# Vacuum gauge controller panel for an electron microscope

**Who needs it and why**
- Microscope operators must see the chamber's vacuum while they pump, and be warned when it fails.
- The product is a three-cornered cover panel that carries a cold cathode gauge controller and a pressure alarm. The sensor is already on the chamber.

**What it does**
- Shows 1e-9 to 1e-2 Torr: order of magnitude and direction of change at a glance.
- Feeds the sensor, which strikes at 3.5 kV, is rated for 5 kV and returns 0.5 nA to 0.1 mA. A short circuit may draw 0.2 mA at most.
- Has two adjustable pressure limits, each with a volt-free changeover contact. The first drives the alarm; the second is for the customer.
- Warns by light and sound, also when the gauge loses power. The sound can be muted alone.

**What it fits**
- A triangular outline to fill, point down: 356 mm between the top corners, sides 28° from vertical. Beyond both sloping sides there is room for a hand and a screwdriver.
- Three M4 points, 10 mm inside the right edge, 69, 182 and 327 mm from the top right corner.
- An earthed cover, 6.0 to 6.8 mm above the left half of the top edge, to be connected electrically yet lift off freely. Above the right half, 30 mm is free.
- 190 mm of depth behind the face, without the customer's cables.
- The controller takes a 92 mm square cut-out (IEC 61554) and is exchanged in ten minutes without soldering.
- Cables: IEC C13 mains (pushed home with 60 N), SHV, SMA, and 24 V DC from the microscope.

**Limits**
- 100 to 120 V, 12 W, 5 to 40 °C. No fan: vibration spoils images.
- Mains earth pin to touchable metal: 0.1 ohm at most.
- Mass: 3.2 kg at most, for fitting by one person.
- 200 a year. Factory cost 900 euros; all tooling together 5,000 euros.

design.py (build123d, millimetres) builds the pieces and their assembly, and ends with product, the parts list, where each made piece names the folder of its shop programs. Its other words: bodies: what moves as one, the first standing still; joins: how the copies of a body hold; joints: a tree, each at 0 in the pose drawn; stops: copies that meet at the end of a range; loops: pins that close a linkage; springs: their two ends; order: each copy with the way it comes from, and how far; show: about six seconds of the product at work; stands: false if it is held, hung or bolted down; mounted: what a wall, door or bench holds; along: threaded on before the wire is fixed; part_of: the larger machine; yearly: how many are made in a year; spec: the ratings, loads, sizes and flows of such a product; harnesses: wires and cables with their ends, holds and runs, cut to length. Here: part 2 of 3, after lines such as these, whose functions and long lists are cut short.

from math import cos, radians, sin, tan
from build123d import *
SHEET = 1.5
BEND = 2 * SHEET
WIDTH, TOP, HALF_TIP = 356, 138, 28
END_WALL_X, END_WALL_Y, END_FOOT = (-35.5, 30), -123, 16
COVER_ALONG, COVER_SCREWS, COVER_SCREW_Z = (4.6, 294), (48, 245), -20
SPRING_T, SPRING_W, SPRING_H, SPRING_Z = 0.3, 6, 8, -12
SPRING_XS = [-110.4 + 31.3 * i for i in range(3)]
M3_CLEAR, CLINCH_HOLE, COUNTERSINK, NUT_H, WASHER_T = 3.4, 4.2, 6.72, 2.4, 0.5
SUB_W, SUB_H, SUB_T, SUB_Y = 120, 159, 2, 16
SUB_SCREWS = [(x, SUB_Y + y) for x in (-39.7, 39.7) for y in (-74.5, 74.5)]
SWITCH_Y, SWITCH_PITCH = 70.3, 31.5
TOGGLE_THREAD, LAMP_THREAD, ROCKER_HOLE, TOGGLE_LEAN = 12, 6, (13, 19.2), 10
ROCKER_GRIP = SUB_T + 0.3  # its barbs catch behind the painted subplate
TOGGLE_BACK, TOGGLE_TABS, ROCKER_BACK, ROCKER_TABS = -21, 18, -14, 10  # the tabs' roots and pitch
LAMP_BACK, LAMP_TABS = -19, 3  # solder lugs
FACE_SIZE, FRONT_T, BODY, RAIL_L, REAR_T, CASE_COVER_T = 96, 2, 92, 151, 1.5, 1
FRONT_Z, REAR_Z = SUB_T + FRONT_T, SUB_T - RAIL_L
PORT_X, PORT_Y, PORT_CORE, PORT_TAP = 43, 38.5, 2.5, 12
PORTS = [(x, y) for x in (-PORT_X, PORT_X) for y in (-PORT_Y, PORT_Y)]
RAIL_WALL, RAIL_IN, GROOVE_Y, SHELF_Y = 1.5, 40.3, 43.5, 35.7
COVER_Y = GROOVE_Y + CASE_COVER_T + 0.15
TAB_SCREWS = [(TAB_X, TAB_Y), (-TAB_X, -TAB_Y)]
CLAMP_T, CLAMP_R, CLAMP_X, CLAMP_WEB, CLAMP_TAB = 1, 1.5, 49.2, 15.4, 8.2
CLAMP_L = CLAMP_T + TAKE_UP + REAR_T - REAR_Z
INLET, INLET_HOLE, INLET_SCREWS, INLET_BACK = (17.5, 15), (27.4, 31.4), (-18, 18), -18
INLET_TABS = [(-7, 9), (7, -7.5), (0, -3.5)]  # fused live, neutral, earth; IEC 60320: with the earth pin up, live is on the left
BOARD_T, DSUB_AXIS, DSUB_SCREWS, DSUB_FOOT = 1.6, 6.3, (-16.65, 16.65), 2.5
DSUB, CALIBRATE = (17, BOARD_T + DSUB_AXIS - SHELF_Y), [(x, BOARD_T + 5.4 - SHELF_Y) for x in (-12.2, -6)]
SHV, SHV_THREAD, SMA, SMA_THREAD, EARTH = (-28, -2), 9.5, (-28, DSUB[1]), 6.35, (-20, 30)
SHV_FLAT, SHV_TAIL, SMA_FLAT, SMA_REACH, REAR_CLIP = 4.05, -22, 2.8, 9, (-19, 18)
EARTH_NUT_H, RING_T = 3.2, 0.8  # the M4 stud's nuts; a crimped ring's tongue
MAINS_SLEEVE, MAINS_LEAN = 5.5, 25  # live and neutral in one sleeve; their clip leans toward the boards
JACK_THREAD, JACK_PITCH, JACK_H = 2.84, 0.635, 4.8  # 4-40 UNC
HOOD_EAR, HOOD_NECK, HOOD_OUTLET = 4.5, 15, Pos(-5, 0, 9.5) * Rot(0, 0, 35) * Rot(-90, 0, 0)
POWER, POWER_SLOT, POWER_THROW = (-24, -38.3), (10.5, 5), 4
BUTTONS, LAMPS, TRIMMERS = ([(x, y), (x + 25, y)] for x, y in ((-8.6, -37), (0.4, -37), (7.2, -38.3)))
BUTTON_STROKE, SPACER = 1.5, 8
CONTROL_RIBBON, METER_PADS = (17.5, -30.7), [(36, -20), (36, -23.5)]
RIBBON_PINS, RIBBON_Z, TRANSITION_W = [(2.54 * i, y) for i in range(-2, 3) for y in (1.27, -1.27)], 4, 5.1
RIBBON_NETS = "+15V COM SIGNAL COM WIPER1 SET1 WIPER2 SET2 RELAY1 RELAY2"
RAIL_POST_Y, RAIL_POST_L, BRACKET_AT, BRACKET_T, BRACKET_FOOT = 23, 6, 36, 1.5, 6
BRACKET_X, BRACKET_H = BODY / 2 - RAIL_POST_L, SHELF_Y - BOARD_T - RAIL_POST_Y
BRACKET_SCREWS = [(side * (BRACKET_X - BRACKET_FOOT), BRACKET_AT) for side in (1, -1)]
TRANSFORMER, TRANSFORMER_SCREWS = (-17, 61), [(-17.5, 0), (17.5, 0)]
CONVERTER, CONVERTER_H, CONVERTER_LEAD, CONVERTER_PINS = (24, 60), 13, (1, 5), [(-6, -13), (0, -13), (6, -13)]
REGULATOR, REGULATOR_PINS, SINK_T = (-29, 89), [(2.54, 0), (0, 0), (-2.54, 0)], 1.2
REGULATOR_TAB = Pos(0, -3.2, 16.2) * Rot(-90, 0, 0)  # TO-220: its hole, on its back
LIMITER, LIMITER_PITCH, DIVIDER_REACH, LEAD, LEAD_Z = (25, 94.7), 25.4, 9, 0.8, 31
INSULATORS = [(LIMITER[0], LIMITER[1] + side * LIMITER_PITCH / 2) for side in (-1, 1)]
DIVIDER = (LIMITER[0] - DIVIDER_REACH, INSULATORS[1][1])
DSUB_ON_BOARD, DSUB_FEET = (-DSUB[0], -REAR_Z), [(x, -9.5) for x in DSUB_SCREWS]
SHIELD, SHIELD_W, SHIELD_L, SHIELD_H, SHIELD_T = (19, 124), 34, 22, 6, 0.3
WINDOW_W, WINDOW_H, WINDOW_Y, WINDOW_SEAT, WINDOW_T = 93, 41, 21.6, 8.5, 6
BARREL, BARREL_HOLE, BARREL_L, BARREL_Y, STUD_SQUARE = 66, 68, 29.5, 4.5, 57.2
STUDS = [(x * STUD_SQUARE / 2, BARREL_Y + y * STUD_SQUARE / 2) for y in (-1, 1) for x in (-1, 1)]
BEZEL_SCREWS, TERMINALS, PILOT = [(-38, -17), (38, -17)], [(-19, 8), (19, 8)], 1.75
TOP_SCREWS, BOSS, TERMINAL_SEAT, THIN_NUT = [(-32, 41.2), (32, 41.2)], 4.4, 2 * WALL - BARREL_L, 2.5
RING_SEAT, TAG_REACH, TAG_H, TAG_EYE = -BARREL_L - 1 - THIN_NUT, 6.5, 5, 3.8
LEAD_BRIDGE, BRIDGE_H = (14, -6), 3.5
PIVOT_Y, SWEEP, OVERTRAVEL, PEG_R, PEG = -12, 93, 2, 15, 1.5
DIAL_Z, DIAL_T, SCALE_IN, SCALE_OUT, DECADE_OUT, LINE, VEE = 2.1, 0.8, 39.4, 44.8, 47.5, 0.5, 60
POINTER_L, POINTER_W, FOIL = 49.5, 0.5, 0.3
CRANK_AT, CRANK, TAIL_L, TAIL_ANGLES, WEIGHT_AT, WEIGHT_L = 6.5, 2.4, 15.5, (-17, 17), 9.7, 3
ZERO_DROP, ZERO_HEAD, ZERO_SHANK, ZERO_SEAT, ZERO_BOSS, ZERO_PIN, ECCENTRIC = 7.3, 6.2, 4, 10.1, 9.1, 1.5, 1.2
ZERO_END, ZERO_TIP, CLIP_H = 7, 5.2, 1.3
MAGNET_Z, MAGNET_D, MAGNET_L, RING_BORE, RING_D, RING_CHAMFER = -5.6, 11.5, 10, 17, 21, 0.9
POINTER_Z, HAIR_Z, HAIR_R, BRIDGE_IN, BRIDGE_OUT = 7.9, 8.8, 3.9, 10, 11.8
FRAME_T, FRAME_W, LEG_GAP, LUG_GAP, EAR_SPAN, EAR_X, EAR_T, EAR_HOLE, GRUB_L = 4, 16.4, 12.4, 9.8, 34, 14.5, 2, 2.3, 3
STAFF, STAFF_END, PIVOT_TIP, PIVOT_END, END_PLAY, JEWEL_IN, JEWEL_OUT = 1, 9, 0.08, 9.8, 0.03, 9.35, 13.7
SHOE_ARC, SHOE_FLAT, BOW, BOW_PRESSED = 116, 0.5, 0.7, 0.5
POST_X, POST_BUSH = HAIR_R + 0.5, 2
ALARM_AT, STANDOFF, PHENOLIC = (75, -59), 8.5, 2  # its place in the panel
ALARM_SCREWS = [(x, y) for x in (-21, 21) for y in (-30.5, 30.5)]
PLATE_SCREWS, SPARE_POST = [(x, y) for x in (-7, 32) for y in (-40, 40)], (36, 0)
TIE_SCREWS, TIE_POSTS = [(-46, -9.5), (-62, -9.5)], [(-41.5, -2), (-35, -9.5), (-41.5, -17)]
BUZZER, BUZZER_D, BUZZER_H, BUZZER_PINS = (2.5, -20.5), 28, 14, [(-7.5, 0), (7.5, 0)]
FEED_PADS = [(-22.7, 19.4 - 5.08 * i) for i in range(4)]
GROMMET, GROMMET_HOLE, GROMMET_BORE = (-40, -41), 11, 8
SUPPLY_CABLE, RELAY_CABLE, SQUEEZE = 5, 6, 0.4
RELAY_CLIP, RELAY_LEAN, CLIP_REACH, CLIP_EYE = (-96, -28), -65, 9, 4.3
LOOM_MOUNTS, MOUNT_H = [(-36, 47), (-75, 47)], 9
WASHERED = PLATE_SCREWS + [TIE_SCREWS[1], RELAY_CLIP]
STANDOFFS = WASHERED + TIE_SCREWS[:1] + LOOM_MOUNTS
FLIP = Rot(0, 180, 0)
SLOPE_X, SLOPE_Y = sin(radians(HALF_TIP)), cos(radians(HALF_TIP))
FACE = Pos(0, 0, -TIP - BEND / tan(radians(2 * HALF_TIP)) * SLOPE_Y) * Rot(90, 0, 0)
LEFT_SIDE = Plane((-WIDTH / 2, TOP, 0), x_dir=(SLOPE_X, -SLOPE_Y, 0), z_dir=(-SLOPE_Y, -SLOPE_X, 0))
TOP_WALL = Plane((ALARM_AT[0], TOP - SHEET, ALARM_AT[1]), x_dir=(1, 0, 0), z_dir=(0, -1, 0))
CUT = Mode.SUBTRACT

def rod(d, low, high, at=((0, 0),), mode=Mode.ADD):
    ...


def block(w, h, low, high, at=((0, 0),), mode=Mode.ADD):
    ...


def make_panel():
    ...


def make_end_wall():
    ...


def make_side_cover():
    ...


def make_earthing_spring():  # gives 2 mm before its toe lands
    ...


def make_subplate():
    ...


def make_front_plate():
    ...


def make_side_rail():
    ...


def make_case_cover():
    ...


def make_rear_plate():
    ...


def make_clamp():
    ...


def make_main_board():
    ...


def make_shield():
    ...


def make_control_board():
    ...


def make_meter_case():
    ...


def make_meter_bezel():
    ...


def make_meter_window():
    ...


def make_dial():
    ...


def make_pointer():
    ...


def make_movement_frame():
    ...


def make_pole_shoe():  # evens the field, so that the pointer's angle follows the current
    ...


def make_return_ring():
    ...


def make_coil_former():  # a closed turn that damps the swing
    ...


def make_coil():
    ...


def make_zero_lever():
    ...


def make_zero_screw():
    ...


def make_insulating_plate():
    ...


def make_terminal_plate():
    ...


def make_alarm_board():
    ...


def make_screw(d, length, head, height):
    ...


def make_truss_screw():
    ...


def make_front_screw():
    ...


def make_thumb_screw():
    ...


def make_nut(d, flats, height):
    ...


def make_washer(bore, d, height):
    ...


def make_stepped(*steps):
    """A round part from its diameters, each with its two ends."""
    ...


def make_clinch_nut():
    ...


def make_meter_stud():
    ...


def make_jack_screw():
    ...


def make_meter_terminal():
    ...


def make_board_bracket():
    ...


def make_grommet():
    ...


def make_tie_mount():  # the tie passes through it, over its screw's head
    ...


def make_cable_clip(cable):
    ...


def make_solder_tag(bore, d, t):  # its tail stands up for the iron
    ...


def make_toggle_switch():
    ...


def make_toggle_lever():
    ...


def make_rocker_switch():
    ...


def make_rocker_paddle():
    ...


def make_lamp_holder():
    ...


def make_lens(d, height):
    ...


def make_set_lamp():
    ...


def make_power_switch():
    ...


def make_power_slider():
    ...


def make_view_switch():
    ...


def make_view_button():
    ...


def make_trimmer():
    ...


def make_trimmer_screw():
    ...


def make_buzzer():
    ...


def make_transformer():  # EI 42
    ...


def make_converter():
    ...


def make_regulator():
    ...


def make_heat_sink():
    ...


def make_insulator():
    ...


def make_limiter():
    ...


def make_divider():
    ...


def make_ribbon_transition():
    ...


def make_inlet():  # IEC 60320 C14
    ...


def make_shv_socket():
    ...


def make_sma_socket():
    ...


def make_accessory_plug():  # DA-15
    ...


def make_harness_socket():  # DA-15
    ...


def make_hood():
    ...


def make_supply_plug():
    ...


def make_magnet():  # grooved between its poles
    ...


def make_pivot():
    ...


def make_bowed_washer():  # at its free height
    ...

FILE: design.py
def make_jewel_screw():  # vee jewel of 80 degrees
    depth = PIVOT_END + END_PLAY - JEWEL_IN
    with BuildPart() as jewel:
        rod(2, JEWEL_IN, JEWEL_OUT)
        with Locations((0, 0, JEWEL_IN + depth / 2)):
            Cone(PIVOT_TIP / 2 + depth * tan(radians(40)), PIVOT_TIP / 2, depth, mode=CUT)
        block(2, 0.4, JEWEL_OUT - 0.4, JEWEL_OUT, mode=CUT)
    return jewel.part


def make_hairspring():
    t, half_turns, inner = 0.1, 7, 0.75
    step = (HAIR_R - t / 2 - inner) / half_turns
    ends = [(0, (-1) ** i * (HAIR_R - t / 2 - i * step)) for i in range(half_turns + 1)]
    with BuildPart() as spring:
        with BuildSketch(Plane.XY.offset(HAIR_Z)):
            with BuildLine():
                for a, b in zip(ends, ends[1:]):
                    ThreePointArc(a, ((a[1] - b[1]) / 2, (a[1] + b[1]) / 2), b)
            trace(line_width=t)
        extrude(amount=0.2, both=True)
        rod(1.8, HAIR_Z - 0.4, HAIR_Z + 0.2)
        rod(STAFF + 0.04, HAIR_Z - 0.4, HAIR_Z + 0.2, mode=CUT)
    return spring.part


# Places
TOGGLE, ROCKER, LAMP = (FACE * Pos(i * SWITCH_PITCH, SWITCH_Y, SUB_T) for i in (-1, 0, 1))
SIDE = FACE * LEFT_SIDE.location
METER = FACE * Pos(0, 0, FRONT_Z)
MOVEMENT = METER * Pos(0, PIVOT_Y, MAGNET_Z)
AT_REST = MOVEMENT * Rot(0, 0, SWEEP / 2)
ZERO = METER * Pos(0, PIVOT_Y - ZERO_DROP)
CONTROLS = FACE * Pos(0, 0, SUB_T - SPACER)
MAIN = FACE * Pos(0, BOARD_T - SHELF_Y) * Rot(-90, 0, 0)
REAR = FACE * Pos(0, 0, REAR_Z - REAR_T) * FLIP
SIDES = [FACE, FACE * Rot(0, 0, 180)]
COVERS = [side * Pos(0, COVER_Y, REAR_Z + RAIL_L / 2) * Rot(-90, 0, 0) for side in SIDES]
RAIL_POSTS = [side * Pos(BRACKET_X, y, -BRACKET_AT) * Rot(0, -90, 90) for side in SIDES for y in (-RAIL_POST_Y, RAIL_POST_Y)]
POLES = [METER * Pos(place) * Rot(0, 0, 90) for place in TERMINALS]
TAILS = [AT_REST * Pos(0, 0, POINTER_Z + FOIL / 2) * Rot(0, 0, angle) * Rot(90, 0, 0) for angle in TAIL_ANGLES]
SINK = MAIN * Pos(REGULATOR) * REGULATOR_TAB
TRANSITION = CONTROLS * Pos(*CONTROL_RIBBON, -BOARD_T) * FLIP
HARNESS = REAR * Pos(*DSUB, JACK_H)
SPRINGS = [FACE * Pos(x, TOP, SPRING_Z) * Rot(-90, 0, 0) for x in SPRING_XS]
CEILING = FACE * TOP_WALL.location
PLATES = CEILING * Pos(0, 0, STANDOFF + PHENOLIC)
MOUNTS = [PLATES * Pos(TIE_SCREWS[0]), *[CEILING * Pos(x, y, STANDOFF) * Rot(0, 0, 90) for x, y in LOOM_MOUNTS]]
CLIPS, MAINS_CLIP = [CEILING * Pos(*RELAY_CLIP, STANDOFF) * Rot(0, 0, RELAY_LEAN), REAR * Pos(REAR_CLIP)], RAIL_POSTS[2] * Rot(0, 0, MAINS_LEAN)
LUG_POSTS = [PLATES * Pos(x, y, NUT_H) for x, y in TIE_POSTS[::2]]
EARTH_STACK = [REAR * Pos(*EARTH, -REAR_T) * FLIP * Pos(0, 0, z) for z in (0, WASHER_T + EARTH_NUT_H + RING_T)]
TAGS, FRAME_TAG = [pole * Pos(0, 0, TERMINAL_SEAT) for pole in POLES], MOVEMENT * Rot(180, 0, 0) * Pos(0, 0, BRIDGE_OUT)
ALARM = PLATES * Pos(0, 0, SPACER + BOARD_T)
PLUG = FACE * Pos(-42, 88, -149) * Rot(0, 0, 25) * Rot(-75, 0, -120)  # free at its cable's end; its socket is on the microscope

if __name__ == "__main__":
    truss_screw, nut, washer, spacer = make_truss_screw(), make_nut(3, 5.5, NUT_H), make_washer(3.2, 7, WASHER_T), make_washer(3.2, 7, SPACER)
    short_screw, case_screw, screw, long_screw = (make_screw(3, length, 5.6, 2.4) for length in (4, 6, 10, 16))
    cap_screw, toothed_washer = make_stepped((5.5, 0, 3), (3, -6, 0)), make_washer(3.2, 6, WASHER_T)
    tapping_screw, jewel_nut, clinch_nut = make_screw(2.2, 6.5, 4.2, 1.8), make_nut(2, 4, 1), make_clinch_nut()
    post = make_stepped((POST_BUSH + 0.09, -BRIDGE_OUT, -BRIDGE_IN), (3, -BRIDGE_OUT - 1, -BRIDGE_OUT), (1, -BRIDGE_OUT - 4, 0.3 - HAIR_Z))
    assembly = Compound(children=[
        FACE * make_panel(),  # Panel-1
        FACE * Pos(0, END_WALL_Y + BEND, -SHEET) * make_end_wall(),  # End wall-1
        SIDE * Pos(0, 0, -2 * SHEET) * make_side_cover(),  # Side cover-1
        FACE * make_subplate(),  # Subplate-1
        *[FACE * Pos(x, y, SUB_T) * truss_screw for x, y in SUB_SCREWS],  # Truss screw
        *[SIDE * Pos(along, COVER_SCREW_Z) * truss_screw for along in COVER_SCREWS],  # Truss screw
        *[place * make_earthing_spring() for place in SPRINGS],  # Earthing spring
        *[place * Pos(0, 0, SPRING_T) * short_screw for place in SPRINGS],  # Short screw
        *[FACE * Pos(x, y, -SHEET) * FLIP * clinch_nut for x, y in SUB_SCREWS],  # Clinch nut
        *[place * Pos(0, 0, -SHEET) * FLIP * clinch_nut for place in SPRINGS],  # Clinch nut
        *[SIDE * Pos(along, COVER_SCREW_Z, -2 * SHEET) * FLIP * clinch_nut for along in COVER_SCREWS],  # Clinch nut
        TOGGLE * make_toggle_switch(),  # Toggle switch-1
        TOGGLE * Rot(TOGGLE_LEAN, 0, 0) * make_toggle_lever(),  # Toggle lever-1
        TOGGLE * Rot(0, 0, 30) * make_nut(TOGGLE_THREAD, 14, 2.2),  # Toggle nut-1
        ROCKER * make_rocker_switch(),  # Rocker switch-1
        ROCKER * Rot(TOGGLE_LEAN, 0, 0) * make_rocker_paddle(),  # Rocker paddle-1
        LAMP * Rot(0, 0, 90) * make_lamp_holder(),  # Lamp holder-1
        LAMP * Pos(0, 0, 3) * make_lens(4.2, 5),  # Amber lamp-1
        LAMP * Pos(0, 0, -SUB_T) * FLIP * make_nut(LAMP_THREAD, 8, 2),  # Lamp nut-1

        METER * make_front_plate(),  # Front plate-1
        *[METER * Pos(x, y) * make_front_screw() for x, y in PORTS],  # Front screw
        *[side * Pos(0, 0, REAR_Z) * make_side_rail() for side in SIDES],  # Side rail
        *[place * make_case_cover() for place in COVERS],  # Case cover
        REAR * make_rear_plate(),  # Rear plate-1
        *[REAR * Pos(x, y) * screw for x, y in PORTS],  # Rear screw
        *[side * Pos(CLAMP_X, 0) * Rot(0, 90, 0) * make_clamp() for side in SIDES],  # Clamp
        *[side * Pos(PORT_X, 0, -CLAMP_L) * FLIP * make_thumb_screw() for side in SIDES],  # Thumb screw
        REAR * Pos(INLET) * make_inlet(),  # Mains inlet-1
        *[REAR * Pos(INLET) * Pos(x, 0, 3) * make_front_screw() for x in INLET_SCREWS],  # Inlet screw
        *[REAR * Pos(INLET) * Pos(x, 0, -REAR_T - NUT_H) * nut for x in INLET_SCREWS],  # Nut
        REAR * Pos(EARTH) * make_screw(4, 12, 8, 3.1),  # Earth stud-1
        *[place * make_washer(4.3, 8, WASHER_T) for place in EARTH_STACK],  # Earth washer
        *[place * Pos(0, 0, WASHER_T) * make_nut(4, 7, EARTH_NUT_H) for place in EARTH_STACK],  # Earth nut
        REAR * Pos(SHV) * make_shv_socket(),  # SHV socket-1
        REAR * Pos(*SHV, -REAR_T) * FLIP * make_nut(SHV_THREAD, 13, 2.4),  # SHV nut-1
        REAR * Pos(*SMA, -REAR_T) * make_sma_socket(),  # SMA socket-1
        REAR * Pos(SMA) * make_nut(SMA_THREAD, 8, 1.8),  # SMA nut-1
        REAR * Pos(*DSUB, -REAR_T) * make_accessory_plug(),  # Accessory plug-1
        *[REAR * Pos(DSUB) * Pos(x, 0) * make_jack_screw() for x in DSUB_SCREWS],  # Jack screw
        HARNESS * make_harness_socket(),  # Harness socket-1
        HARNESS * make_hood(),  # Hood-1
        *[HARNESS * Pos(x, 0, HOOD_EAR) * make_screw(JACK_THREAD, 7.9, 4.7, 2) for x in DSUB_SCREWS],  # Hood screw

        MAIN * Pos(0, 0, -BOARD_T) * make_main_board(),  # Main board-1
        MAIN * Pos(TRANSFORMER) * make_transformer(),  # Transformer-1
        *[MAIN * Pos(TRANSFORMER) * Pos(x, y, -BOARD_T) * FLIP * tapping_screw for x, y in TRANSFORMER_SCREWS],  # Tapping screw
        MAIN * Pos(CONVERTER) * make_converter(),  # High voltage module-1
        *[MAIN * Pos(place) * make_insulator() for place in INSULATORS],  # Insulator
        MAIN * Pos(*LIMITER, LEAD_Z) * Rot(90, 0, 0) * make_limiter(),  # Limiter-1
        MAIN * Pos(DIVIDER) * make_divider(),  # Divider-1
        TRANSITION * make_ribbon_transition(),  # Ribbon transition-1
        *[MAIN * Pos(DSUB_ON_BOARD) * Pos(x, y, DSUB_FOOT) * screw for x, y in DSUB_FEET],  # Screw
        *[MAIN * Pos(x, y, -BOARD_T) * FLIP * case_screw for x, y in INSULATORS + BRACKET_SCREWS],  # Case screw
        *[MAIN * Pos(0, BRACKET_AT) * Rot(0, 0, angle) * Pos(BRACKET_X, 0) * make_board_bracket() for angle in (0, 180)],  # Board bracket
        *[place * FLIP * make_washer(3, CLINCH_HOLE, RAIL_POST_L) for place in RAIL_POSTS],  # Rail standoff
        *[place * Pos(0, 0, BRACKET_T) * cap_screw for place in RAIL_POSTS[::3]],  # Cap screw
        MAINS_CLIP * make_cable_clip(MAINS_SLEEVE),  # Mains clip-1
        RAIL_POSTS[2] * Pos(0, 0, PHENOLIC) * cap_screw,  # Cap screw-3
        MAIN * Pos(*SHIELD, SHIELD_H) * make_shield(),  # Shield-1
        CONTROLS * Pos(0, 0, -BOARD_T) * make_control_board(),  # Control board-1
        CONTROLS * Pos(POWER) * make_power_switch(),  # Power switch-1
        CONTROLS * Pos(POWER) * Pos(-POWER_THROW / 2, 0) * make_power_slider(),  # Power slider-1
        *[CONTROLS * Pos(place) * make_view_switch() for place in BUTTONS],  # View switch
        *[CONTROLS * Pos(place) * make_view_button() for place in BUTTONS],  # View button
        *[CONTROLS * Pos(place) * make_set_lamp() for place in LAMPS],  # Set point lamp
        *[CONTROLS * Pos(place) * make_trimmer() for place in TRIMMERS],  # Trimmer
        *[CONTROLS * Pos(place) * make_trimmer_screw() for place in TRIMMERS],  # Trimmer spindle
        *[CONTROLS * Pos(place) * spacer for place in STUDS[:2]],  # Spacer
        *[CONTROLS * Pos(x, y, -BOARD_T - NUT_H) * nut for x, y in STUDS[:2]],  # Nut
        *[METER * Pos(x, y, -FRONT_T - NUT_H) * nut for x, y in STUDS[2:]],  # Nut

        METER * make_meter_case(),  # Meter case-1
        METER * make_meter_bezel(),  # Meter bezel-1
        METER * Pos(0, WINDOW_Y, WINDOW_SEAT) * make_meter_window(),  # Meter window-1
        METER * Pos(0, PIVOT_Y, DIAL_Z) * make_dial(),  # Dial-1
        *[METER * Pos(place) * make_meter_stud() for place in STUDS],  # Meter stud
        *[METER * Pos(place) * FLIP * tapping_screw for place in BEZEL_SCREWS],  # Tapping screw
        *[pole * Pos(0, 0, TERMINAL_SEAT + WASHER_T) * make_meter_terminal() for pole in POLES],  # Meter terminal
        *[pole * Pos(0, 0, -BARREL_L - 1) * make_washer(5.3, 10, 1) for pole in POLES],  # Terminal washer
        *[place * make_solder_tag(5.3, 8, WASHER_T) for place in TAGS],  # Terminal tag
        *[pole * Pos(0, 0, RING_SEAT - z) * make_nut(5, 8, THIN_NUT) for z in (0, RING_T + THIN_NUT) for pole in POLES],  # Terminal nut
        ZERO * make_zero_screw(),  # Zero screw-1
        ZERO * Pos(0, 0, ZERO_BOSS - 0.2 - CLIP_H) * make_washer(ZERO_SHANK, 8, CLIP_H),  # Push-on clip-1
        MOVEMENT * make_movement_frame(),  # Movement frame-1
        *[MOVEMENT * Pos(x, 0, MAGNET_L / 2 + EAR_T) * tapping_screw for x in (-EAR_X, EAR_X)],  # Tapping screw
        *[METER * Pos(x, y, -FRONT_T) * FLIP * tapping_screw for x, y in TOP_SCREWS],  # Tapping screw
        MOVEMENT * make_magnet(),  # Magnet-1
        *[MOVEMENT * Rot(0, angle, 0) * Pos(0, 0, FRAME_W / 2) * make_stepped((2, -GRUB_L, 0)) for angle in (90, -90)],  # Set screw
        *[MOVEMENT * Rot(0, 0, angle) * make_pole_shoe() for angle in (0, 180)],  # Pole shoe
        MOVEMENT * make_return_ring(),  # Return ring-1
        AT_REST * make_coil_former(),  # Coil former-1
        AT_REST * make_coil(),  # Coil-1
        AT_REST * Pos(0, 0, POINTER_Z) * make_pointer(),  # Pointer-1
        *[tail * Pos(0, 0, WEIGHT_AT - WEIGHT_L / 2) * make_washer(0.6, 1.2, WEIGHT_L) for tail in TAILS],  # Balance weight
        *[end * make_pivot() for end in (MOVEMENT, MOVEMENT * FLIP)],  # Pivot
        *[end * make_jewel_screw() for end in (MOVEMENT, MOVEMENT * FLIP)],  # Jewel screw
        *[end * make_hairspring() for end in (MOVEMENT, MOVEMENT * FLIP * Rot(0, 0, 90))],  # Hairspring
        MOVEMENT * Pos(POST_X, 0) * post,  # Spring post-1
        MOVEMENT * Pos(0, 0, BRIDGE_OUT + FOIL) * make_zero_lever(),  # Zero lever-1
        MOVEMENT * Pos(0, 0, BRIDGE_OUT + FOIL + BOW_PRESSED - BOW) * make_bowed_washer(),  # Wave washer-1
        MOVEMENT * Pos(0, 0, BRIDGE_OUT + FOIL + BOW_PRESSED) * jewel_nut,  # Jewel nut-1
        FRAME_TAG * make_solder_tag(2.2, 4.6, FOIL),  # Frame tag-1
        FRAME_TAG * Pos(0, 0, FOIL) * jewel_nut,  # Jewel nut-2

        *[CEILING * Pos(x, y, -SHEET) * make_washer(3, CLINCH_HOLE, STANDOFF + SHEET) for x, y in STANDOFFS],  # Standoff
        CEILING * Pos(GROMMET) * make_grommet(),  # Grommet-1
        PLATES * Pos(0, 0, -PHENOLIC) * make_insulating_plate(),  # Insulating plate-1
        PLATES * Pos(0, 0, -PHENOLIC) * make_terminal_plate(),  # Terminal plate-1
        *[place * make_cable_clip(RELAY_CABLE) for place in CLIPS],  # Cable clamp
        *[place * make_tie_mount() for place in MOUNTS],  # Tie mount
        *[PLATES * Pos(place) * washer for place in WASHERED],  # Washer
        *[PLATES * Pos(x, y, WASHER_T) * screw for x, y in WASHERED],  # Screw
        *[place * Pos(0, 0, PHENOLIC) * screw for place in MOUNTS],  # Screw
        *[PLATES * Pos(x, y, -PHENOLIC) * FLIP * make_screw(3, 8, 5.6, 2.4) for x, y in (TIE_POSTS[1], SPARE_POST)],  # Terminal post
        *[place * Pos(0, 0, -NUT_H - PHENOLIC) * FLIP * screw for place in LUG_POSTS],  # Lug post
        *[PLATES * Pos(place) * nut for place in TIE_POSTS + [SPARE_POST]],  # Nut
        *[PLATES * Pos(place) * spacer for place in ALARM_SCREWS],  # Spacer
        ALARM * Pos(0, 0, -BOARD_T) * make_alarm_board(),  # Alarm board-1
        ALARM * Pos(BUZZER) * make_buzzer(),  # Buzzer-1
        *[ALARM * Pos(place) * washer for place in ALARM_SCREWS],  # Washer
        *[ALARM * Pos(x, y, WASHER_T) * long_screw for x, y in ALARM_SCREWS],  # Board screw
        *[PLATES * Pos(x, y, -PHENOLIC - NUT_H) * nut for x, y in ALARM_SCREWS],  # Nut

        PLUG * make_supply_plug(),  # Supply plug-1

        REAR * Pos(*REAR_CLIP, PHENOLIC) * truss_screw,  # Truss screw-7
        *[REAR * Pos(x, y, -REAR_T) * FLIP * clinch_nut for x, y in [REAR_CLIP] + TAB_SCREWS],  # Clinch nut
        *[REAR * Pos(x, y, CASE_COVER_T) * toothed_washer for x, y in TAB_SCREWS],  # Toothed washer
        *[REAR * Pos(x, y, CASE_COVER_T + WASHER_T) * case_screw for x, y in TAB_SCREWS],  # Case screw
        *[MAIN * Pos(DSUB_ON_BOARD) * Pos(x, y, -BOARD_T - NUT_H) * nut for x, y in DSUB_FEET],  # Nut
        MAIN * Pos(REGULATOR) * make_regulator(),  # Regulator-1
        SINK * make_heat_sink(),  # Heat sink-1
        SINK * Pos(0, 0, 1.3) * case_screw,  # Case screw-7
        SINK * Pos(0, 0, -SINK_T - NUT_H) * nut,  # Nut-17
        *[place * Pos(0, 0, 2 * RING_T) * toothed_washer for place in LUG_POSTS],  # Toothed washer
        *[place * Pos(0, 0, 2 * RING_T + WASHER_T) * nut for place in LUG_POSTS],  # Nut
    ])


FRONT, BACK, UP, DOWN, RIGHT, LEFT = [0, -1, 0], [0, 1, 0], [0, 0, 1], [0, 0, -1], [1, 0, 0], [-1, 0, 0]
LEFTWARD = [-SLOPE_Y, 0, -SLOPE_X]
PAINT, BLACK, YELLOW_ZINC = "#d2d6c9 paint", "#18191c anodised", "brass"


def at(place, x=0, y=0, z=0):
    return (place * Pos(x, y, z)).position


def copies(name, first, last):
    return [f"{name}-{i}" for i in range(first, last + 1)]


def put(way, *names, travel=40):
    return {"put": list(names), "from": way, "travel": travel}


def under_top(drop, *names):
    return {"put": list(names), "path": [[0, 0, -drop], [0, 140, 0]]}


def group(name, first, *steps):
    return {"group": name, "steps": [{"put": [first]}, *steps]}


def thread(male, d, pitch, low, high, x=0, y=0):
    return {"male": male, "d": d, "pitch": pitch, "from": [x, y, high], "to": [x, y, low]}


def bought(name, finish, *threads, **more):
    return {"bought": name, "finish": finish, **({"threads": list(threads)} if threads else {}), **more}


def joint(name, kind, place, axis, **more):
    return {"name": name, "type": kind, "on": "frame", "moves": name, "at": at(place), "axis": axis, **more}


MADE = {
    "Panel": ("steel DC01", PAINT), "End wall": ("steel DC01", PAINT),
    "Side cover": ("steel DC01", PAINT), "Subplate": ("structural steel S355", PAINT),
    "Earthing spring": ("stainless spring steel 301", "stainless steel"), "Clamp": ("structural steel S355", "zinc steel"),
    "Front plate": ("aluminium 5052-H32", BLACK), "Rear plate": ("aluminium 5052-H32", "aluminium"),
    "Side rail": ("aluminium 6063-T6", BLACK), "Case cover": ("aluminium 5052-H32", "aluminium"),
    "Main board": ("FR4", "green plastic"), "Control board": ("FR4", "green plastic"),
    "Alarm board": ("FR4", "#a9b58c plastic"), "Shield": ("brass C260", "tin"),
    "Meter case": ("PA12", "black plastic"), "Meter bezel": ("PA12", "#383b40 plastic"), "Meter window": ("PC", "clear"),
    "Dial": ("aluminium 5052-H32", "white paint"), "Pointer": ("aluminium 5052-H32", BLACK),
    "Movement frame": ("brass C360", "brass"), "Return ring": ("mild steel S235", "zinc steel"),
    "Coil former": ("aluminium 3003-H14", "aluminium"), "Coil": ("copper winding", "copper"),
    "Zero lever": ("brass C260", "brass"), "Zero screw": ("PA12", "black plastic"),
    "Insulating plate": ("phenolic laminate", "#8a3a22 plastic"), "Terminal plate": ("phenolic laminate", "#4a1c14 plastic"),
    "Pole shoe": ("steel DC01", "zinc steel"),
}
FILLED = {"Dial": {"inside": "black paint"}}
TOGGLE_UNIT, ROCKER_UNIT = "toggle switch on-off 250 V 6 A, M12 bush", f"snap-in paddle switch on-off 125 V 3 A, for panels to {ROCKER_GRIP} mm"
LAMP_UNIT, POWER_UNIT = "panel LED amber 10 mA, M6 holder", "slide switch on-off 250 V 2 A"
VIEW_UNIT, TRIMMER_UNIT = "push switch, changeover, spring return 3 N", "12-turn trimmer 10k"
BOUGHT = {
    "Truss screw": bought("JIS B1111 truss head screw M3x6", "chrome", thread(True, 3, 0.5, -6, 0)),
    "Short screw": bought("ISO7045 M3x4", "zinc steel"), "Screw": bought("ISO7045 M3x10", YELLOW_ZINC),
    "Rear screw": bought("ISO7045 M3x10", "blackened steel"), "Earth stud": bought("ISO7045 M4x12", "zinc steel"),
    "Board screw": bought("ISO7045 M3x16", YELLOW_ZINC), "Terminal post": bought("ISO7045 M3x8", "brass"),
    "Front screw": bought("ISO10642 M3x10", "steel"), "Tapping screw": bought("TAPPING 2.2x6.5", "stainless steel"),
    "Meter terminal": bought("ISO4017 M5x12", "brass"), "Terminal nut": bought("ISO4035 M5", "brass"),
    "Terminal washer": bought("ISO7089 M5", "brass"), "Inlet screw": bought("ISO10642 M3x10", "zinc steel"),
    "Case screw": bought("ISO7045 M3x6", "zinc steel"), "Cap screw": bought("ISO4762 M3x6", "zinc steel"),
    "Set screw": bought("ISO4026 M2x3", "stainless steel"), "Toothed washer": bought("toothed lock washer DIN 6798 A3.2", "zinc steel"),
    "Terminal tag": bought("angled solder tag M5", "tin"), "Frame tag": bought("angled solder tag M2", "tin"), "Lug post": bought("ISO7045 M3x10", "brass"),
    "Board bracket": bought("steel angle bracket 15 x 10 x 7, tapped M3", "nickel", thread(False, 3, 0.5, 0, BRACKET_T, -BRACKET_FOOT)),
    "Nut": bought("ISO4032 M3", "zinc steel"), "Washer": bought("ISO7089 M3", YELLOW_ZINC),
    "Jewel nut": bought("ISO4035 M2", "brass"), "Clinch nut": bought("CLINCH M3", "zinc steel"), "Rail standoff": bought("STANDOFF M3x6", "zinc steel"),
    "Wave washer": bought("bowed spring washer 2.2 x 4.6 x 0.08, 1.3 N", "bronze", material="beryllium copper", flexible=True),
    "Push-on clip": bought("push-on spring clip for a 4 mm shaft", "bronze"),
    "Standoff": bought("STANDOFF M3x10", "zinc steel"), "Spacer": bought("spacer 7 x 3.2 x 8", "black plastic", material="PA6"),
    "Earth washer": bought("toothed lock washer DIN 6798 A4.3", "zinc steel"), "Earth nut": bought("ISO4032 M4", "zinc steel"),
    "Thumb screw": bought("knurled thumb screw M3x12", "nickel", thread(True, 3, 0.5, -12, 0)),
    "Meter stud": bought("knurled press-in stud M3x18", "brass", thread(True, 3, 0.5, -16, 0)),
    "Jack screw": bought("D-sub jack screw 4-40", "nickel", thread(True, JACK_THREAD, JACK_PITCH, -6.5, 0),
                         thread(False, JACK_THREAD, JACK_PITCH, 0.8, JACK_H)),
    "Hood screw": bought("fillister screw 4-40 x 5/16", "nickel", thread(True, JACK_THREAD, JACK_PITCH, -7.9, 0)),
    "Hood": bought("low DA-15 hood, side outlet with cable clamp", "black plastic", material="ABS"),
    "Grommet": bought("grommet 8 x 11 x 1.5", "black rubber", material="rubber"),
    "Cable clamp": bought("P-clip for 6 mm cable", "white plastic", material="PA6"),
    "Mains clip": bought("P-clip for 5.5 mm cable", "white plastic", material="PA6"),
    "Tie mount": bought("screw-on cable tie mount M3, for ties of 2.5 mm", "black plastic", material="PA6"),
    "Ribbon transition": bought("IDC board transition connector, 10-way", "grey plastic", material="PBT-GF30"),
    "Toggle switch": bought(TOGGLE_UNIT, "chrome", thread(True, TOGGLE_THREAD, 1, -SUB_T, 3.4), grams=22),
    "Toggle lever": bought(TOGGLE_UNIT, "chrome"),
    "Toggle nut": bought("panel nut M12x1", "chrome", thread(False, TOGGLE_THREAD, 1, 0, 2.2)),
    "Rocker switch": bought(ROCKER_UNIT, "black plastic", material="PA6"),
    "Rocker paddle": bought(ROCKER_UNIT, "#c9cbc8 plastic", material="PA6"),
    "Lamp holder": bought(LAMP_UNIT, "chrome", thread(True, LAMP_THREAD, 0.75, -10, 0)),
    "Amber lamp": bought(LAMP_UNIT, "#e8912d plastic"),
    "Lamp nut": bought("panel nut M6x0.75", "chrome", thread(False, LAMP_THREAD, 0.75, 0, 2)),
    "Power switch": bought(POWER_UNIT, "black plastic"), "Power slider": bought(POWER_UNIT, "#2e2a26 plastic"),
    "View switch": bought(VIEW_UNIT, "black plastic"), "View button": bought(VIEW_UNIT, "#b5242a plastic"),
    "Trimmer": bought(TRIMMER_UNIT, "blue plastic"), "Trimmer spindle": bought(TRIMMER_UNIT, "brass"),
    "Set point lamp": bought("red LED 5 mm 10 mA, long leads", "#5a0d16 plastic"),
    "Buzzer": bought("buzzer 24 V 15 mA", "#2a2a2c plastic", grams=8),
    "Transformer": bought("board transformer EI 42, 115 V to 18 V 5 VA, with thermal fuse", "blue plastic",
                          material="PA6", grams=200),  # iron and copper potted in a nylon case
    "High voltage module": bought("regulated converter module 15 V to 4.2 kV 1 W, with flying lead", "black plastic", grams=25),
    "Regulator": bought("L7815 regulator, TO-220", "black plastic", grams=2),
    "Heat sink": bought("channel heat sink for TO-220, 24 K/W", BLACK, material="aluminium 5052-H32"),
    "Insulator": bought("PTFE stand-off terminal 25 mm, slotted turret, M3 base", "white plastic", thread(False, 3, 0.5, 0, 5.5), grams=3),
    "Limiter": bought("high voltage resistor 30 Mohm 10 kV 1 W", "blue plastic", grams=2),
    "Divider": bought("high voltage resistor 1.25 Gohm 10 kV", "blue plastic", grams=3),
    "Mains inlet": bought("IEC C14 inlet with fuse 5 x 20 T 0.16 A", "black plastic", grams=18),
    "SHV socket": bought("SHV bulkhead jack 5 kV", "nickel", thread(True, SHV_THREAD, 0.794, -8, 0)),
    "SHV nut": bought("panel nut 3/8-32", "nickel", thread(False, SHV_THREAD, 0.794, 0, 2.4)),
    "SMA socket": bought("SMA bulkhead jack, right angle, for boards", "gold", thread(True, SMA_THREAD, 0.706, 0, 11)),
    "SMA nut": bought("panel nut 1/4-36", "gold", thread(False, SMA_THREAD, 0.706, 0, 1.8)),
    "Accessory plug": bought("DA-15 plug, right angle", "nickel", *[thread(False, JACK_THREAD, JACK_PITCH, -6, 0, x) for x in DSUB_SCREWS], grams=12),
    "Harness socket": bought("DA-15 socket, solder cups", "nickel", grams=8),
    "Supply plug": bought("round 3-pin cable plug 24 V", "nickel", grams=25),
    "Magnet": bought("grooved alnico 8 core magnet 11.5 x 10, magnetised across", "steel", grams=8),  # charged in the finished movement, then weakened until 1 mA is full scale
    "Balance weight": bought("coiled balance weight 1.2 x 3, 22 mg", "brass", material="brass C260"),
    "Pivot": bought("hardened 60 degree instrument pivot with base", "steel"),
    "Jewel screw": bought("sapphire jewel screw M2", "brass", thread(True, 2, 0.4, JEWEL_IN, JEWEL_OUT)),
    "Hairspring": bought("hairspring with collet, 0.0018 N mm/rad", "bronze", material="phosphor bronze", flexible=True),
    "Spring post": bought("PTFE press-in feed-through terminal", "white plastic"),
}

ORDER = [
    {"put": ["Panel-1"]}, put(BACK, *copies("Clinch nut", 1, 4)), put(DOWN, *copies("Clinch nut", 5, 7)),
    put(UP, *copies("Standoff", 1, 9)), put(BACK, "End wall-1", travel=130), put(UP, "Grommet-1"),
    put(UP, *copies("Earthing spring", 1, 3)), put(UP, *copies("Short screw", 1, 3)),
    group("alarm", "Alarm board-1", put(DOWN, "Buzzer-1"), put(DOWN, *copies("Washer", 7, 10)),
          put(DOWN, *copies("Board screw", 1, 4)), put(UP, *copies("Spacer", 3, 6)), put(UP, "Insulating plate-1"),
          put(UP, *copies("Nut", 11, 14)), put(UP, "Terminal post-2"), put(DOWN, "Nut-10")),
    group("terminals", "Terminal plate-1", put(UP, "Terminal post-1", *copies("Lug post", 1, 2)), put(DOWN, *copies("Nut", 7, 9)),
          put(DOWN, *copies("Toothed washer", 3, 4)), put(DOWN, *copies("Nut", 18, 19))),
    # The two plates are wired to each other on the bench and go in together
    under_top(15, "@alarm", "@terminals"), under_top(40, *copies("Washer", 1, 5)), under_top(40, *copies("Screw", 3, 7)),
    under_top(15, "Cable clamp-1"), under_top(40, "Washer-6"), under_top(40, "Screw-8"),
    *[under_top(40, name) for i in (1, 2, 3) for name in (f"Tie mount-{i}", f"Screw-{8 + i}")],
    group("subplate", "Subplate-1", put(BACK, "Toggle switch-1", "Toggle lever-1"), put(FRONT, "Toggle nut-1"),
          put(FRONT, "Rocker switch-1", "Rocker paddle-1"), put(FRONT, "Lamp holder-1", "Amber lamp-1"), put(BACK, "Lamp nut-1")),
    put(FRONT, "@subplate"), put(FRONT, *copies("Truss screw", 1, 4)),
    group("core", "Magnet-1", put(UP, "Pole shoe-1"), put(DOWN, "Pole shoe-2")),
    group("coil", "Coil former-1", {"put": ["Coil-1"], "in_place": "wound"}, put(FRONT, "Pivot-1"), put(BACK, "Pivot-2"),
          put(FRONT, "Pointer-1"), put(FRONT, "Hairspring-1"), put(BACK, "Hairspring-2"),
          *[put(tail.z_axis.direction, f"Balance weight-{i}") for i, tail in enumerate(TAILS, 1)], put(AT_REST.x_axis.direction, "@core")),
    group("movement", "Movement frame-1",
          {**put(UP, "@coil"), "turn": {"at": at(MOVEMENT), "axis": BACK, "angle": SWEEP / 2}},
          put(RIGHT, "Set screw-1"), put(LEFT, "Set screw-2"),
          put(FRONT, "Jewel screw-1"), put(BACK, "Jewel screw-2"), put(BACK, "Frame tag-1"), put(BACK, "Jewel nut-2"), put(BACK, "Spring post-1"),
          put(FRONT, "Zero lever-1"), put(FRONT, "Wave washer-1"), put(FRONT, "Jewel nut-1"), put(BACK, "Return ring-1")),
    group("bezel", "Meter bezel-1", put(FRONT, "Meter window-1"), put(FRONT, "Zero screw-1"),
          put(BACK, "Push-on clip-1")),
    group("meter", "Meter case-1", put(FRONT, *copies("Meter stud", 1, 4)), put(FRONT, *copies("Terminal tag", 1, 2), travel=60),
          put(FRONT, *copies("Meter terminal", 1, 2), travel=60), put(BACK, *copies("Terminal washer", 1, 2)), put(BACK, *copies("Terminal nut", 1, 2)),
          put(FRONT, "@movement"), put(FRONT, *copies("Tapping screw", 5, 6)),
          {"put": ["Dial-1"], "path": [[0, -0.8, 0], [0, 0, 50]]},  # under the pointer, once the leads are soldered to the tags
          put(FRONT, "@bezel"), put(BACK, *copies("Tapping screw", 3, 4), travel=60)),
    group("controls", "Control board-1", put(FRONT, "Power switch-1", "Power slider-1"), put(FRONT, *copies("Set point lamp", 1, 2)),
          *[put(FRONT, f"View switch-{i}", f"View button-{i}") for i in (1, 2)],
          *[put(FRONT, f"Trimmer-{i}", f"Trimmer spindle-{i}") for i in (1, 2)], put(BACK, "Ribbon transition-1")),
    group("regulator", "Regulator-1", put(FRONT, "Heat sink-1"), put(BACK, "Case screw-7"), put(FRONT, "Nut-17")),
    group("main", "Main board-1", put(UP, "@regulator"),
          put(UP, "Shield-1", "Transformer-1", "High voltage module-1", "Accessory plug-1", "SMA socket-1"),
          put(UP, *copies("Insulator", 1, 2), *copies("Screw", 1, 2)),
          put(DOWN, *copies("Tapping screw", 1, 2), *copies("Case screw", 1, 2), *copies("Nut", 15, 16)), put(UP, "Limiter-1"), put(UP, "Divider-1")),
    group("rear", "Rear plate-1", put(FRONT, *copies("Clinch nut", 10, 12)), put(BACK, "Mains inlet-1", "SHV socket-1", "Earth stud-1"),
          put(BACK, *copies("Inlet screw", 1, 2)), put(FRONT, *copies("Nut", 1, 2), "SHV nut-1"),
          *[put(FRONT, f"Earth {name}-{i}") for i in (1, 2) for name in ("washer", "nut")]),
    *[group(f"rail {i}", f"Side rail-{i}", put(outside, *copies("Rail standoff", 2 * i - 1, 2 * i))) for i, outside in ((1, RIGHT), (2, LEFT))],
    group("controller", "Front plate-1", put(BACK, "@rail 1"), put(BACK, "@rail 2"), put(FRONT, *copies("Front screw", 1, 4)),
          put(FRONT, "@meter", travel=60), put(BACK, *copies("Nut", 5, 6), *copies("Spacer", 1, 2), *copies("Tapping screw", 7, 8), travel=170),
          put(BACK, "@controls", travel=170), put(BACK, *copies("Nut", 3, 4), travel=170), put(BACK, *copies("Terminal nut", 3, 4), travel=170),
          # The brackets are tightened while the key has room, at the top of their play; the board slides in under them,
          # and the switch's plug goes on just before it is home
          *[put(inside, f"{name}-{i}", travel=20) for i, inside in ((1, LEFT), (2, RIGHT)) for name in ("Board bracket", "Cap screw")],
          put(BACK, "@main", travel=170), put(BACK, "@rear"),
          put(BACK, *copies("Rear screw", 1, 4), *copies("Jack screw", 1, 2), "SMA nut-1"),
          # The board is screwed fast from below; ribbon, spades and anode lead are connected through the open top; the covers go in last
          put(DOWN, *copies("Case screw", 3, 4)),
          *[{"put": [name], "path": [[x, 0, 0], [0, 0, 100]]} for name, x in (("Mains clip-1", 3), ("Cap screw-3", 8))],
          put(BACK, *copies("Case cover", 1, 2), travel=170), put(BACK, *copies("Toothed washer", 1, 2)), put(BACK, *copies("Case screw", 5, 6))),
    put(FRONT, "@controller", travel=200), put(BACK, *copies("Clamp", 1, 2), travel=180), put(BACK, *copies("Thumb screw", 1, 2)),
    put(BACK, "Harness socket-1"), put(BACK, "Hood-1"), put(BACK, *copies("Hood screw", 1, 2)), put(BACK, "Supply plug-1"),
    put(BACK, "Cable clamp-2"), put(BACK, "Truss screw-7"),
    group("side", "Side cover-1", put([SLOPE_Y, 0, SLOPE_X], *copies("Clinch nut", 8, 9))),
    put(BACK, "@side", travel=180), put(LEFTWARD, *copies("Truss screw", 5, 6)),
]


# Wiring: a run names its ends and holds in turn, with the free length to the next and the points that the fitter leads it through

def led(place, *points):
    return [at(place, *point) for point in points]


def way(place, x=0, y=0, z=0):
    return (at(place, x, y, z) - at(place)).normalized()


def end(copy, by, point, out, **more):
    return {"on": copy, "by": by, "at": point, "out": out, **more}


def pads(board, ref, **more):
    return {"board": f"{board} board-1", "ref": ref, **more}


def meter_tag(i):
    return end(f"Terminal tag-{i}", "solder", at(TAGS[i - 1], -TAG_REACH, 0, TAG_EYE), DOWN, after=MOVEMENT_IN)


def inlet_tab(i, **more):
    return end("Mains inlet-1", "spade 4.8", at(REAR * Pos(INLET), *INLET_TABS[i], INLET_BACK), FRONT, row=UP, **more)


def switch_tabs(switch, place, root, pitch):  # either way round
    return {f"{switch} {tab}": end(f"{switch.title()} switch-1", "spade 4.8", at(place, 0, y, root), BACK, row=RIGHT, after=SWITCHES_IN)
            for tab, y in (("in", pitch / 2), ("out", -pitch / 2))}


def lug(i, level, out):
    return end(f"Lug post-{i}", "ring M3", at(LUG_POSTS[i - 1], z=level), out, row=DOWN, after=POSTS_IN)


def breakout(place, point, along, **more):
    return {"at": at(place, *point), "along": way(place, *along), **more}


def clipped(copy, place, screw):
    return {"by": copy, "at": at(place, CLIP_REACH, 0, CLIP_EYE), "along": way(place, y=1), "after": screw}


def tied(i, bundle):
    return {"tie": f"Tie mount-{i}", "at": at(MOUNTS[i - 1], z=MOUNT_H + bundle / 2), "along": way(MOUNTS[i - 1], y=1), "after": SWITCHES_IN}


def covered(cover, *via):
    return {"via": list(via), "cover": cover}


def dressed(*via):
    return {"via": list(via), "dressed": True}


def high_voltage(name, after, net, length, source, load):
    return {"name": name, "after": after, "ends": {"source": source, "load": load}, "runs": [["source", length, "load"]],
            "cables": [{"kind": "1x0.34 red silicone 10 kV cable", "d": 3, "from": "source", "to": "load", "cores": [[net, "1", "1", "red", 0.00015]]}]}


MOVEMENT_IN, CONTROLS_IN, BOARD_IN, POSTS_IN, SWITCHES_IN = "Tapping screw-6", "Nut-4", "Case screw-4", "Nut-9", "Truss screw-4"
LAMP_PLUG, OUTLET = at(LAMP, -14, 20, -54), HARNESS * HOOD_OUTLET * Pos(0, 0, HOOD_NECK)
HARNESSES = [
    # Inside the meter the frame carries plus to the front hairspring, and the insulated post takes minus from the rear one
    {"name": "Movement plus", "after": "Return ring-1",
     "ends": {"frame": end("Frame tag-1", "solder", at(FRAME_TAG, -TAG_REACH, 0, TAG_EYE), LEFT), "tag": meter_tag(1)},
     "runs": [["frame", 21, "tag"]], "wires": [["METER", "frame.1", "tag.1", "AWG28 red PTFE", 0.001]]},
    {"name": "Movement minus", "after": "Return ring-1",
     "ends": {"post": end("Spring post-1", "solder", at(MOVEMENT, POST_X + 0.5, 0, -BRIDGE_OUT - 3), RIGHT), "tag": meter_tag(2)},
     "runs": [["post", 22, "tag"]], "wires": [["COM", "post.1", "tag.1", "AWG28 black PTFE", 0.001]]},
    # The meter's leads and the ribbon keep to the right, away from the mains
    {"name": "Meter leads", "after": "Ribbon transition-1",
     "ends": {"board": pads("Control", "J2"),
              "plus": end("Meter terminal-1", "ring M5", at(POLES[0], z=RING_SEAT), RIGHT, row=BACK, after=CONTROLS_IN),
              "minus": end("Meter terminal-2", "ring M5", at(POLES[1], z=RING_SEAT), LEFT, row=BACK, after=CONTROLS_IN)},
     "holds": {"tie": {"tie": "Meter case-1", "at": at(METER, *LEAD_BRIDGE, -BARREL_L - BRIDGE_H - 1.6), "along": LEFT, "after": CONTROLS_IN}},
     "runs": [covered("twisted", "board", 44, at(METER, 35, -14, -28), "tie"), ["tie", 28, "plus"], ["tie", 26, "minus"]],
     "wires": [["METER", "board.1", "plus.1", "AWG22 red", 0.001], ["COM", "board.2", "minus.1", "AWG22 black", 0.001]]},
    {"name": "Ribbon", "after": "Ribbon transition-1",
     "ends": {"controls": end("Control board-1", "IDC 10", at(TRANSITION, 0, -TRANSITION_W / 2, RIBBON_Z), DOWN, drawn="Ribbon transition-1", row=RIGHT),
              "main": pads("Main", "J4", exit=FRONT, after=BOARD_IN)},
     "runs": [["controls", 42, "main"]],
     "cables": [{"kind": "ribbon 10-way", "from": "controls", "to": "main",
                 "cores": [[net, str(pin), str(pin), "grey" if pin > 1 else "red", 0.02] for pin, net in enumerate(RIBBON_NETS.split(), 1)]}]},
    # 4.2 kV: short leads that stand free in the air between their round solder joints
    high_voltage("High voltage feed", "Divider-1", "HV", 25,
                 end("High voltage module-1", "lead", at(MAIN * Pos(CONVERTER), *CONVERTER_LEAD, CONVERTER_H), UP),
                 end("Insulator-1", "solder", at(MAIN * Pos(INSULATORS[0]), 0, -1.5, LEAD_Z - 2), FRONT)),
    high_voltage("Anode lead", BOARD_IN, "ANODE", 18.3,
                 end("Insulator-2", "solder", at(MAIN * Pos(INSULATORS[1]), 0, 1.5, LEAD_Z), BACK),
                 end("SHV socket-1", "solder", at(REAR, *SHV, SHV_TAIL), FRONT)),
    # Live and neutral pass the low voltage in a sleeve along the left rail; fuse and switch lie in the live core
    {"name": "Mains", "after": "Divider-1",
     "ends": {"live": inlet_tab(0, after=BOARD_IN), "neutral": inlet_tab(1, after=BOARD_IN),
              "switch": pads("Control", "J3", after="@main"), "transformer": pads("Main", "J1")},
     "holds": {"rear fork": breakout(MAIN, (-22, 92, 52), (-4, -10, 1)), "clip": clipped("Mains clip-1", MAINS_CLIP, "Cap screw-3"),
               "front fork": breakout(MAIN, (-32, 32, 34), (2, 0, -5))},
     "runs": [["live", 33, "rear fork"], ["neutral", 32, "rear fork"], covered("sleeve", "rear fork", 57, "clip", 19, "front fork"),
              ["front fork", 40, "switch"], ["front fork", 30, "transformer"]],
     "wires": [["FUSED", "live.1", "switch.1", "AWG20 brown 600 V", 0.08], ["LIVE", "switch.3", "transformer.4", "AWG20 brown 600 V", 0.08],
               ["NEUTRAL", "neutral.1", "transformer.1", "AWG20 blue 600 V", 0.08]]},
    # The protective earth has slack and a stud of its own; it carries current only in a fault
    {"name": "Earth", "after": "Earth nut-1",
     "ends": {"inlet": inlet_tab(2), "stud": end("Earth stud-1", "ring M4", at(EARTH_STACK[1], z=-RING_T), LEFT, row=FRONT)},
     "runs": [["inlet", 70, *led(MAIN, (-8, 108, 45), (3, 122, 55)), "stud"]], "wires": [["PE", "inlet.1", "stud.1", "AWG18 green-yellow 600 V"]]},
    # The alarm's loom is soldered to the board on the bench. Its blue cable goes out through the grommet and then gets its plug;
    # the inlet tie takes a pull on it. One core goes on to the toggle, the other in a sleeve to the board
    {"name": "Alarm", "after": "Buzzer-1",
     "ends": {"plug": end("Supply plug-1", "M16 3", at(PLUG), way(PLUG, z=-1), drawn="Supply plug-1", fitted_in_place=True, after="Supply plug-1"),
              "jacket": breakout(PLATES, (-14, 43.5, 12), (6, 1), by="strip"),
              "feed": pads("Alarm", "J1"), "return": pads("Alarm", "J4"), "lamp pads": pads("Alarm", "D2"), "rocker pads": pads("Alarm", "SW1"),
              **switch_tabs("toggle", TOGGLE, TOGGLE_BACK, TOGGLE_TABS), **switch_tabs("rocker", ROCKER, ROCKER_BACK, ROCKER_TABS),
              "lamp": {"by": "JST SM 2", "at": LAMP_PLUG, "out": UP, "row": RIGHT, "mates": "Lamp lead.plug", "after": SWITCHES_IN}},
     "holds": {"inlet tie": tied(1, 6.6), "loom tie": tied(2, 4.6), "switch tie": tied(3, 3.8), "boot": breakout(PLATES, (-30, 38, 12), (3, 2)),
               "rocker fork": breakout(ROCKER, (-4, 16, -46), (0, -1)), "toggle fork": breakout(TOGGLE, (0, 22, -52), (0, -1))},
     "runs": [dressed("plug", 240, at(PLUG, z=-24), at(FACE, 12, 66, -142),
                      *led(CEILING * Pos(GROMMET), (-18, -40, -19), (4, -4, -19), (-5, 4, 21)), "inlet tie"),
              ["inlet tie", 55, at(PLATES, -45, 17, 12), "boot"], covered("shrink", "boot", 17, "jacket"),
              covered("grey sleeve", "jacket", 87, *led(PLATES, (2, 42, 10), (12, 35, 4), (8, 22, 3), (-12, 8, 3)), "return"),
              ["jacket", 45, *led(PLATES, (-6, 49, 10), (-18, 51, 9)), "loom tie"],
              dressed("inlet tie", 88, *led(PLATES, (-39, -28, 11), (-29, -28, 9), (-29, 6, 6), (-33, 19, 1.5), (*FEED_PADS[0], 1.5)), "feed"),
              covered("twisted", "lamp pads", 55, *led(PLATES, (4, 38, 3), (-6, 45, 4), (-20, 46, 5)), "loom tie", 56, "lamp"),
              covered("twisted", "rocker pads", 100, *led(PLATES, (29, 10, 5), (27, 23, 12), (23, 32, 15), (15, 44, 14), (-10, 53, 14)), "loom tie"),
              ["loom tie", 40, "switch tie"],
              covered("twisted", "switch tie", 56, at(ROCKER, -10, 36, -26), "rocker fork"), covered("twisted", "switch tie", 62, "toggle fork"),
              ["rocker fork", 27, "rocker in"], ["rocker fork", 35, "rocker out"], ["toggle fork", 26, "toggle in"], ["toggle fork", 42, "toggle out"]],
     "cables": [{"kind": "2x0.34 blue cable", "d": SUPPLY_CABLE, "from": "plug", "to": "jacket",
                 "cores": [["SUPPLY", "1", "1", "red", 0.15], ["GND", "2", "2", "black", 0.15]]}],
     "wires": [["SUPPLY", "jacket.1", "toggle in.1", "0.34 mm2 red", 0.15], ["GND", "jacket.2", "return.1", "0.34 mm2 black", 0.15],
               ["+24V", "toggle out.1", "feed.1", "AWG22 red", 0.15],
               ["+24V", "lamp pads.2", "lamp.1", "AWG24 green", 0.01], ["LAMP", "lamp pads.1", "lamp.2", "AWG24 violet", 0.01],
               ["+24V", "rocker pads.1", "rocker in.1", "AWG22 green", 0.015], ["SOUND", "rocker pads.2", "rocker out.1", "AWG22 violet", 0.015]]},
    # With this plug and the four spades the subplate comes off without an iron
    {"name": "Lamp lead", "after": "Lamp nut-1",
     "ends": {"lamp": end("Lamp holder-1", "solder", at(LAMP, z=LAMP_BACK), BACK, row=DOWN, pitch=LAMP_TABS),
              "plug": {"by": "JST SM 2", "at": LAMP_PLUG, "out": DOWN, "row": RIGHT, "mates": "Alarm.lamp", "after": SWITCHES_IN}},
     "runs": [["lamp", 45, "plug"]],
     "wires": [["+24V", "plug.1", "lamp.1", "AWG24 green", 0.01], ["LAMP", "plug.2", "lamp.2", "AWG24 violet", 0.01]]},
    # Two posts of the terminal plate join the board to relay 1: the board's ring lies above, the cable's below
    {"name": "Pole lead", "after": "Buzzer-1", "ends": {"pad": pads("Alarm", "J2"), "post": lug(1, 0, way(PLATES, -1, 3))},
     "runs": [["pad", 46, *led(PLATES, (-27, 14, 1), (-34, 17, -1), (-42, 22, 2), (-45, 16, 4)), "post"]],
     "wires": [["+24V", "pad.1", "post.1", "AWG22 green", 0.005]]},
    {"name": "Trip lead", "after": "Buzzer-1", "ends": {"pad": pads("Alarm", "J3"), "post": lug(2, 0, way(PLATES, 1, -4))},
     "runs": [["pad", 80, *led(PLATES, (-24, 0, 1), (-15, -20, 2), (-16, -35, 2), (-30, -35, 3)), "post"]],
     "wires": [["TRIP", "pad.1", "post.1", "AWG22 green", 0.005]]},
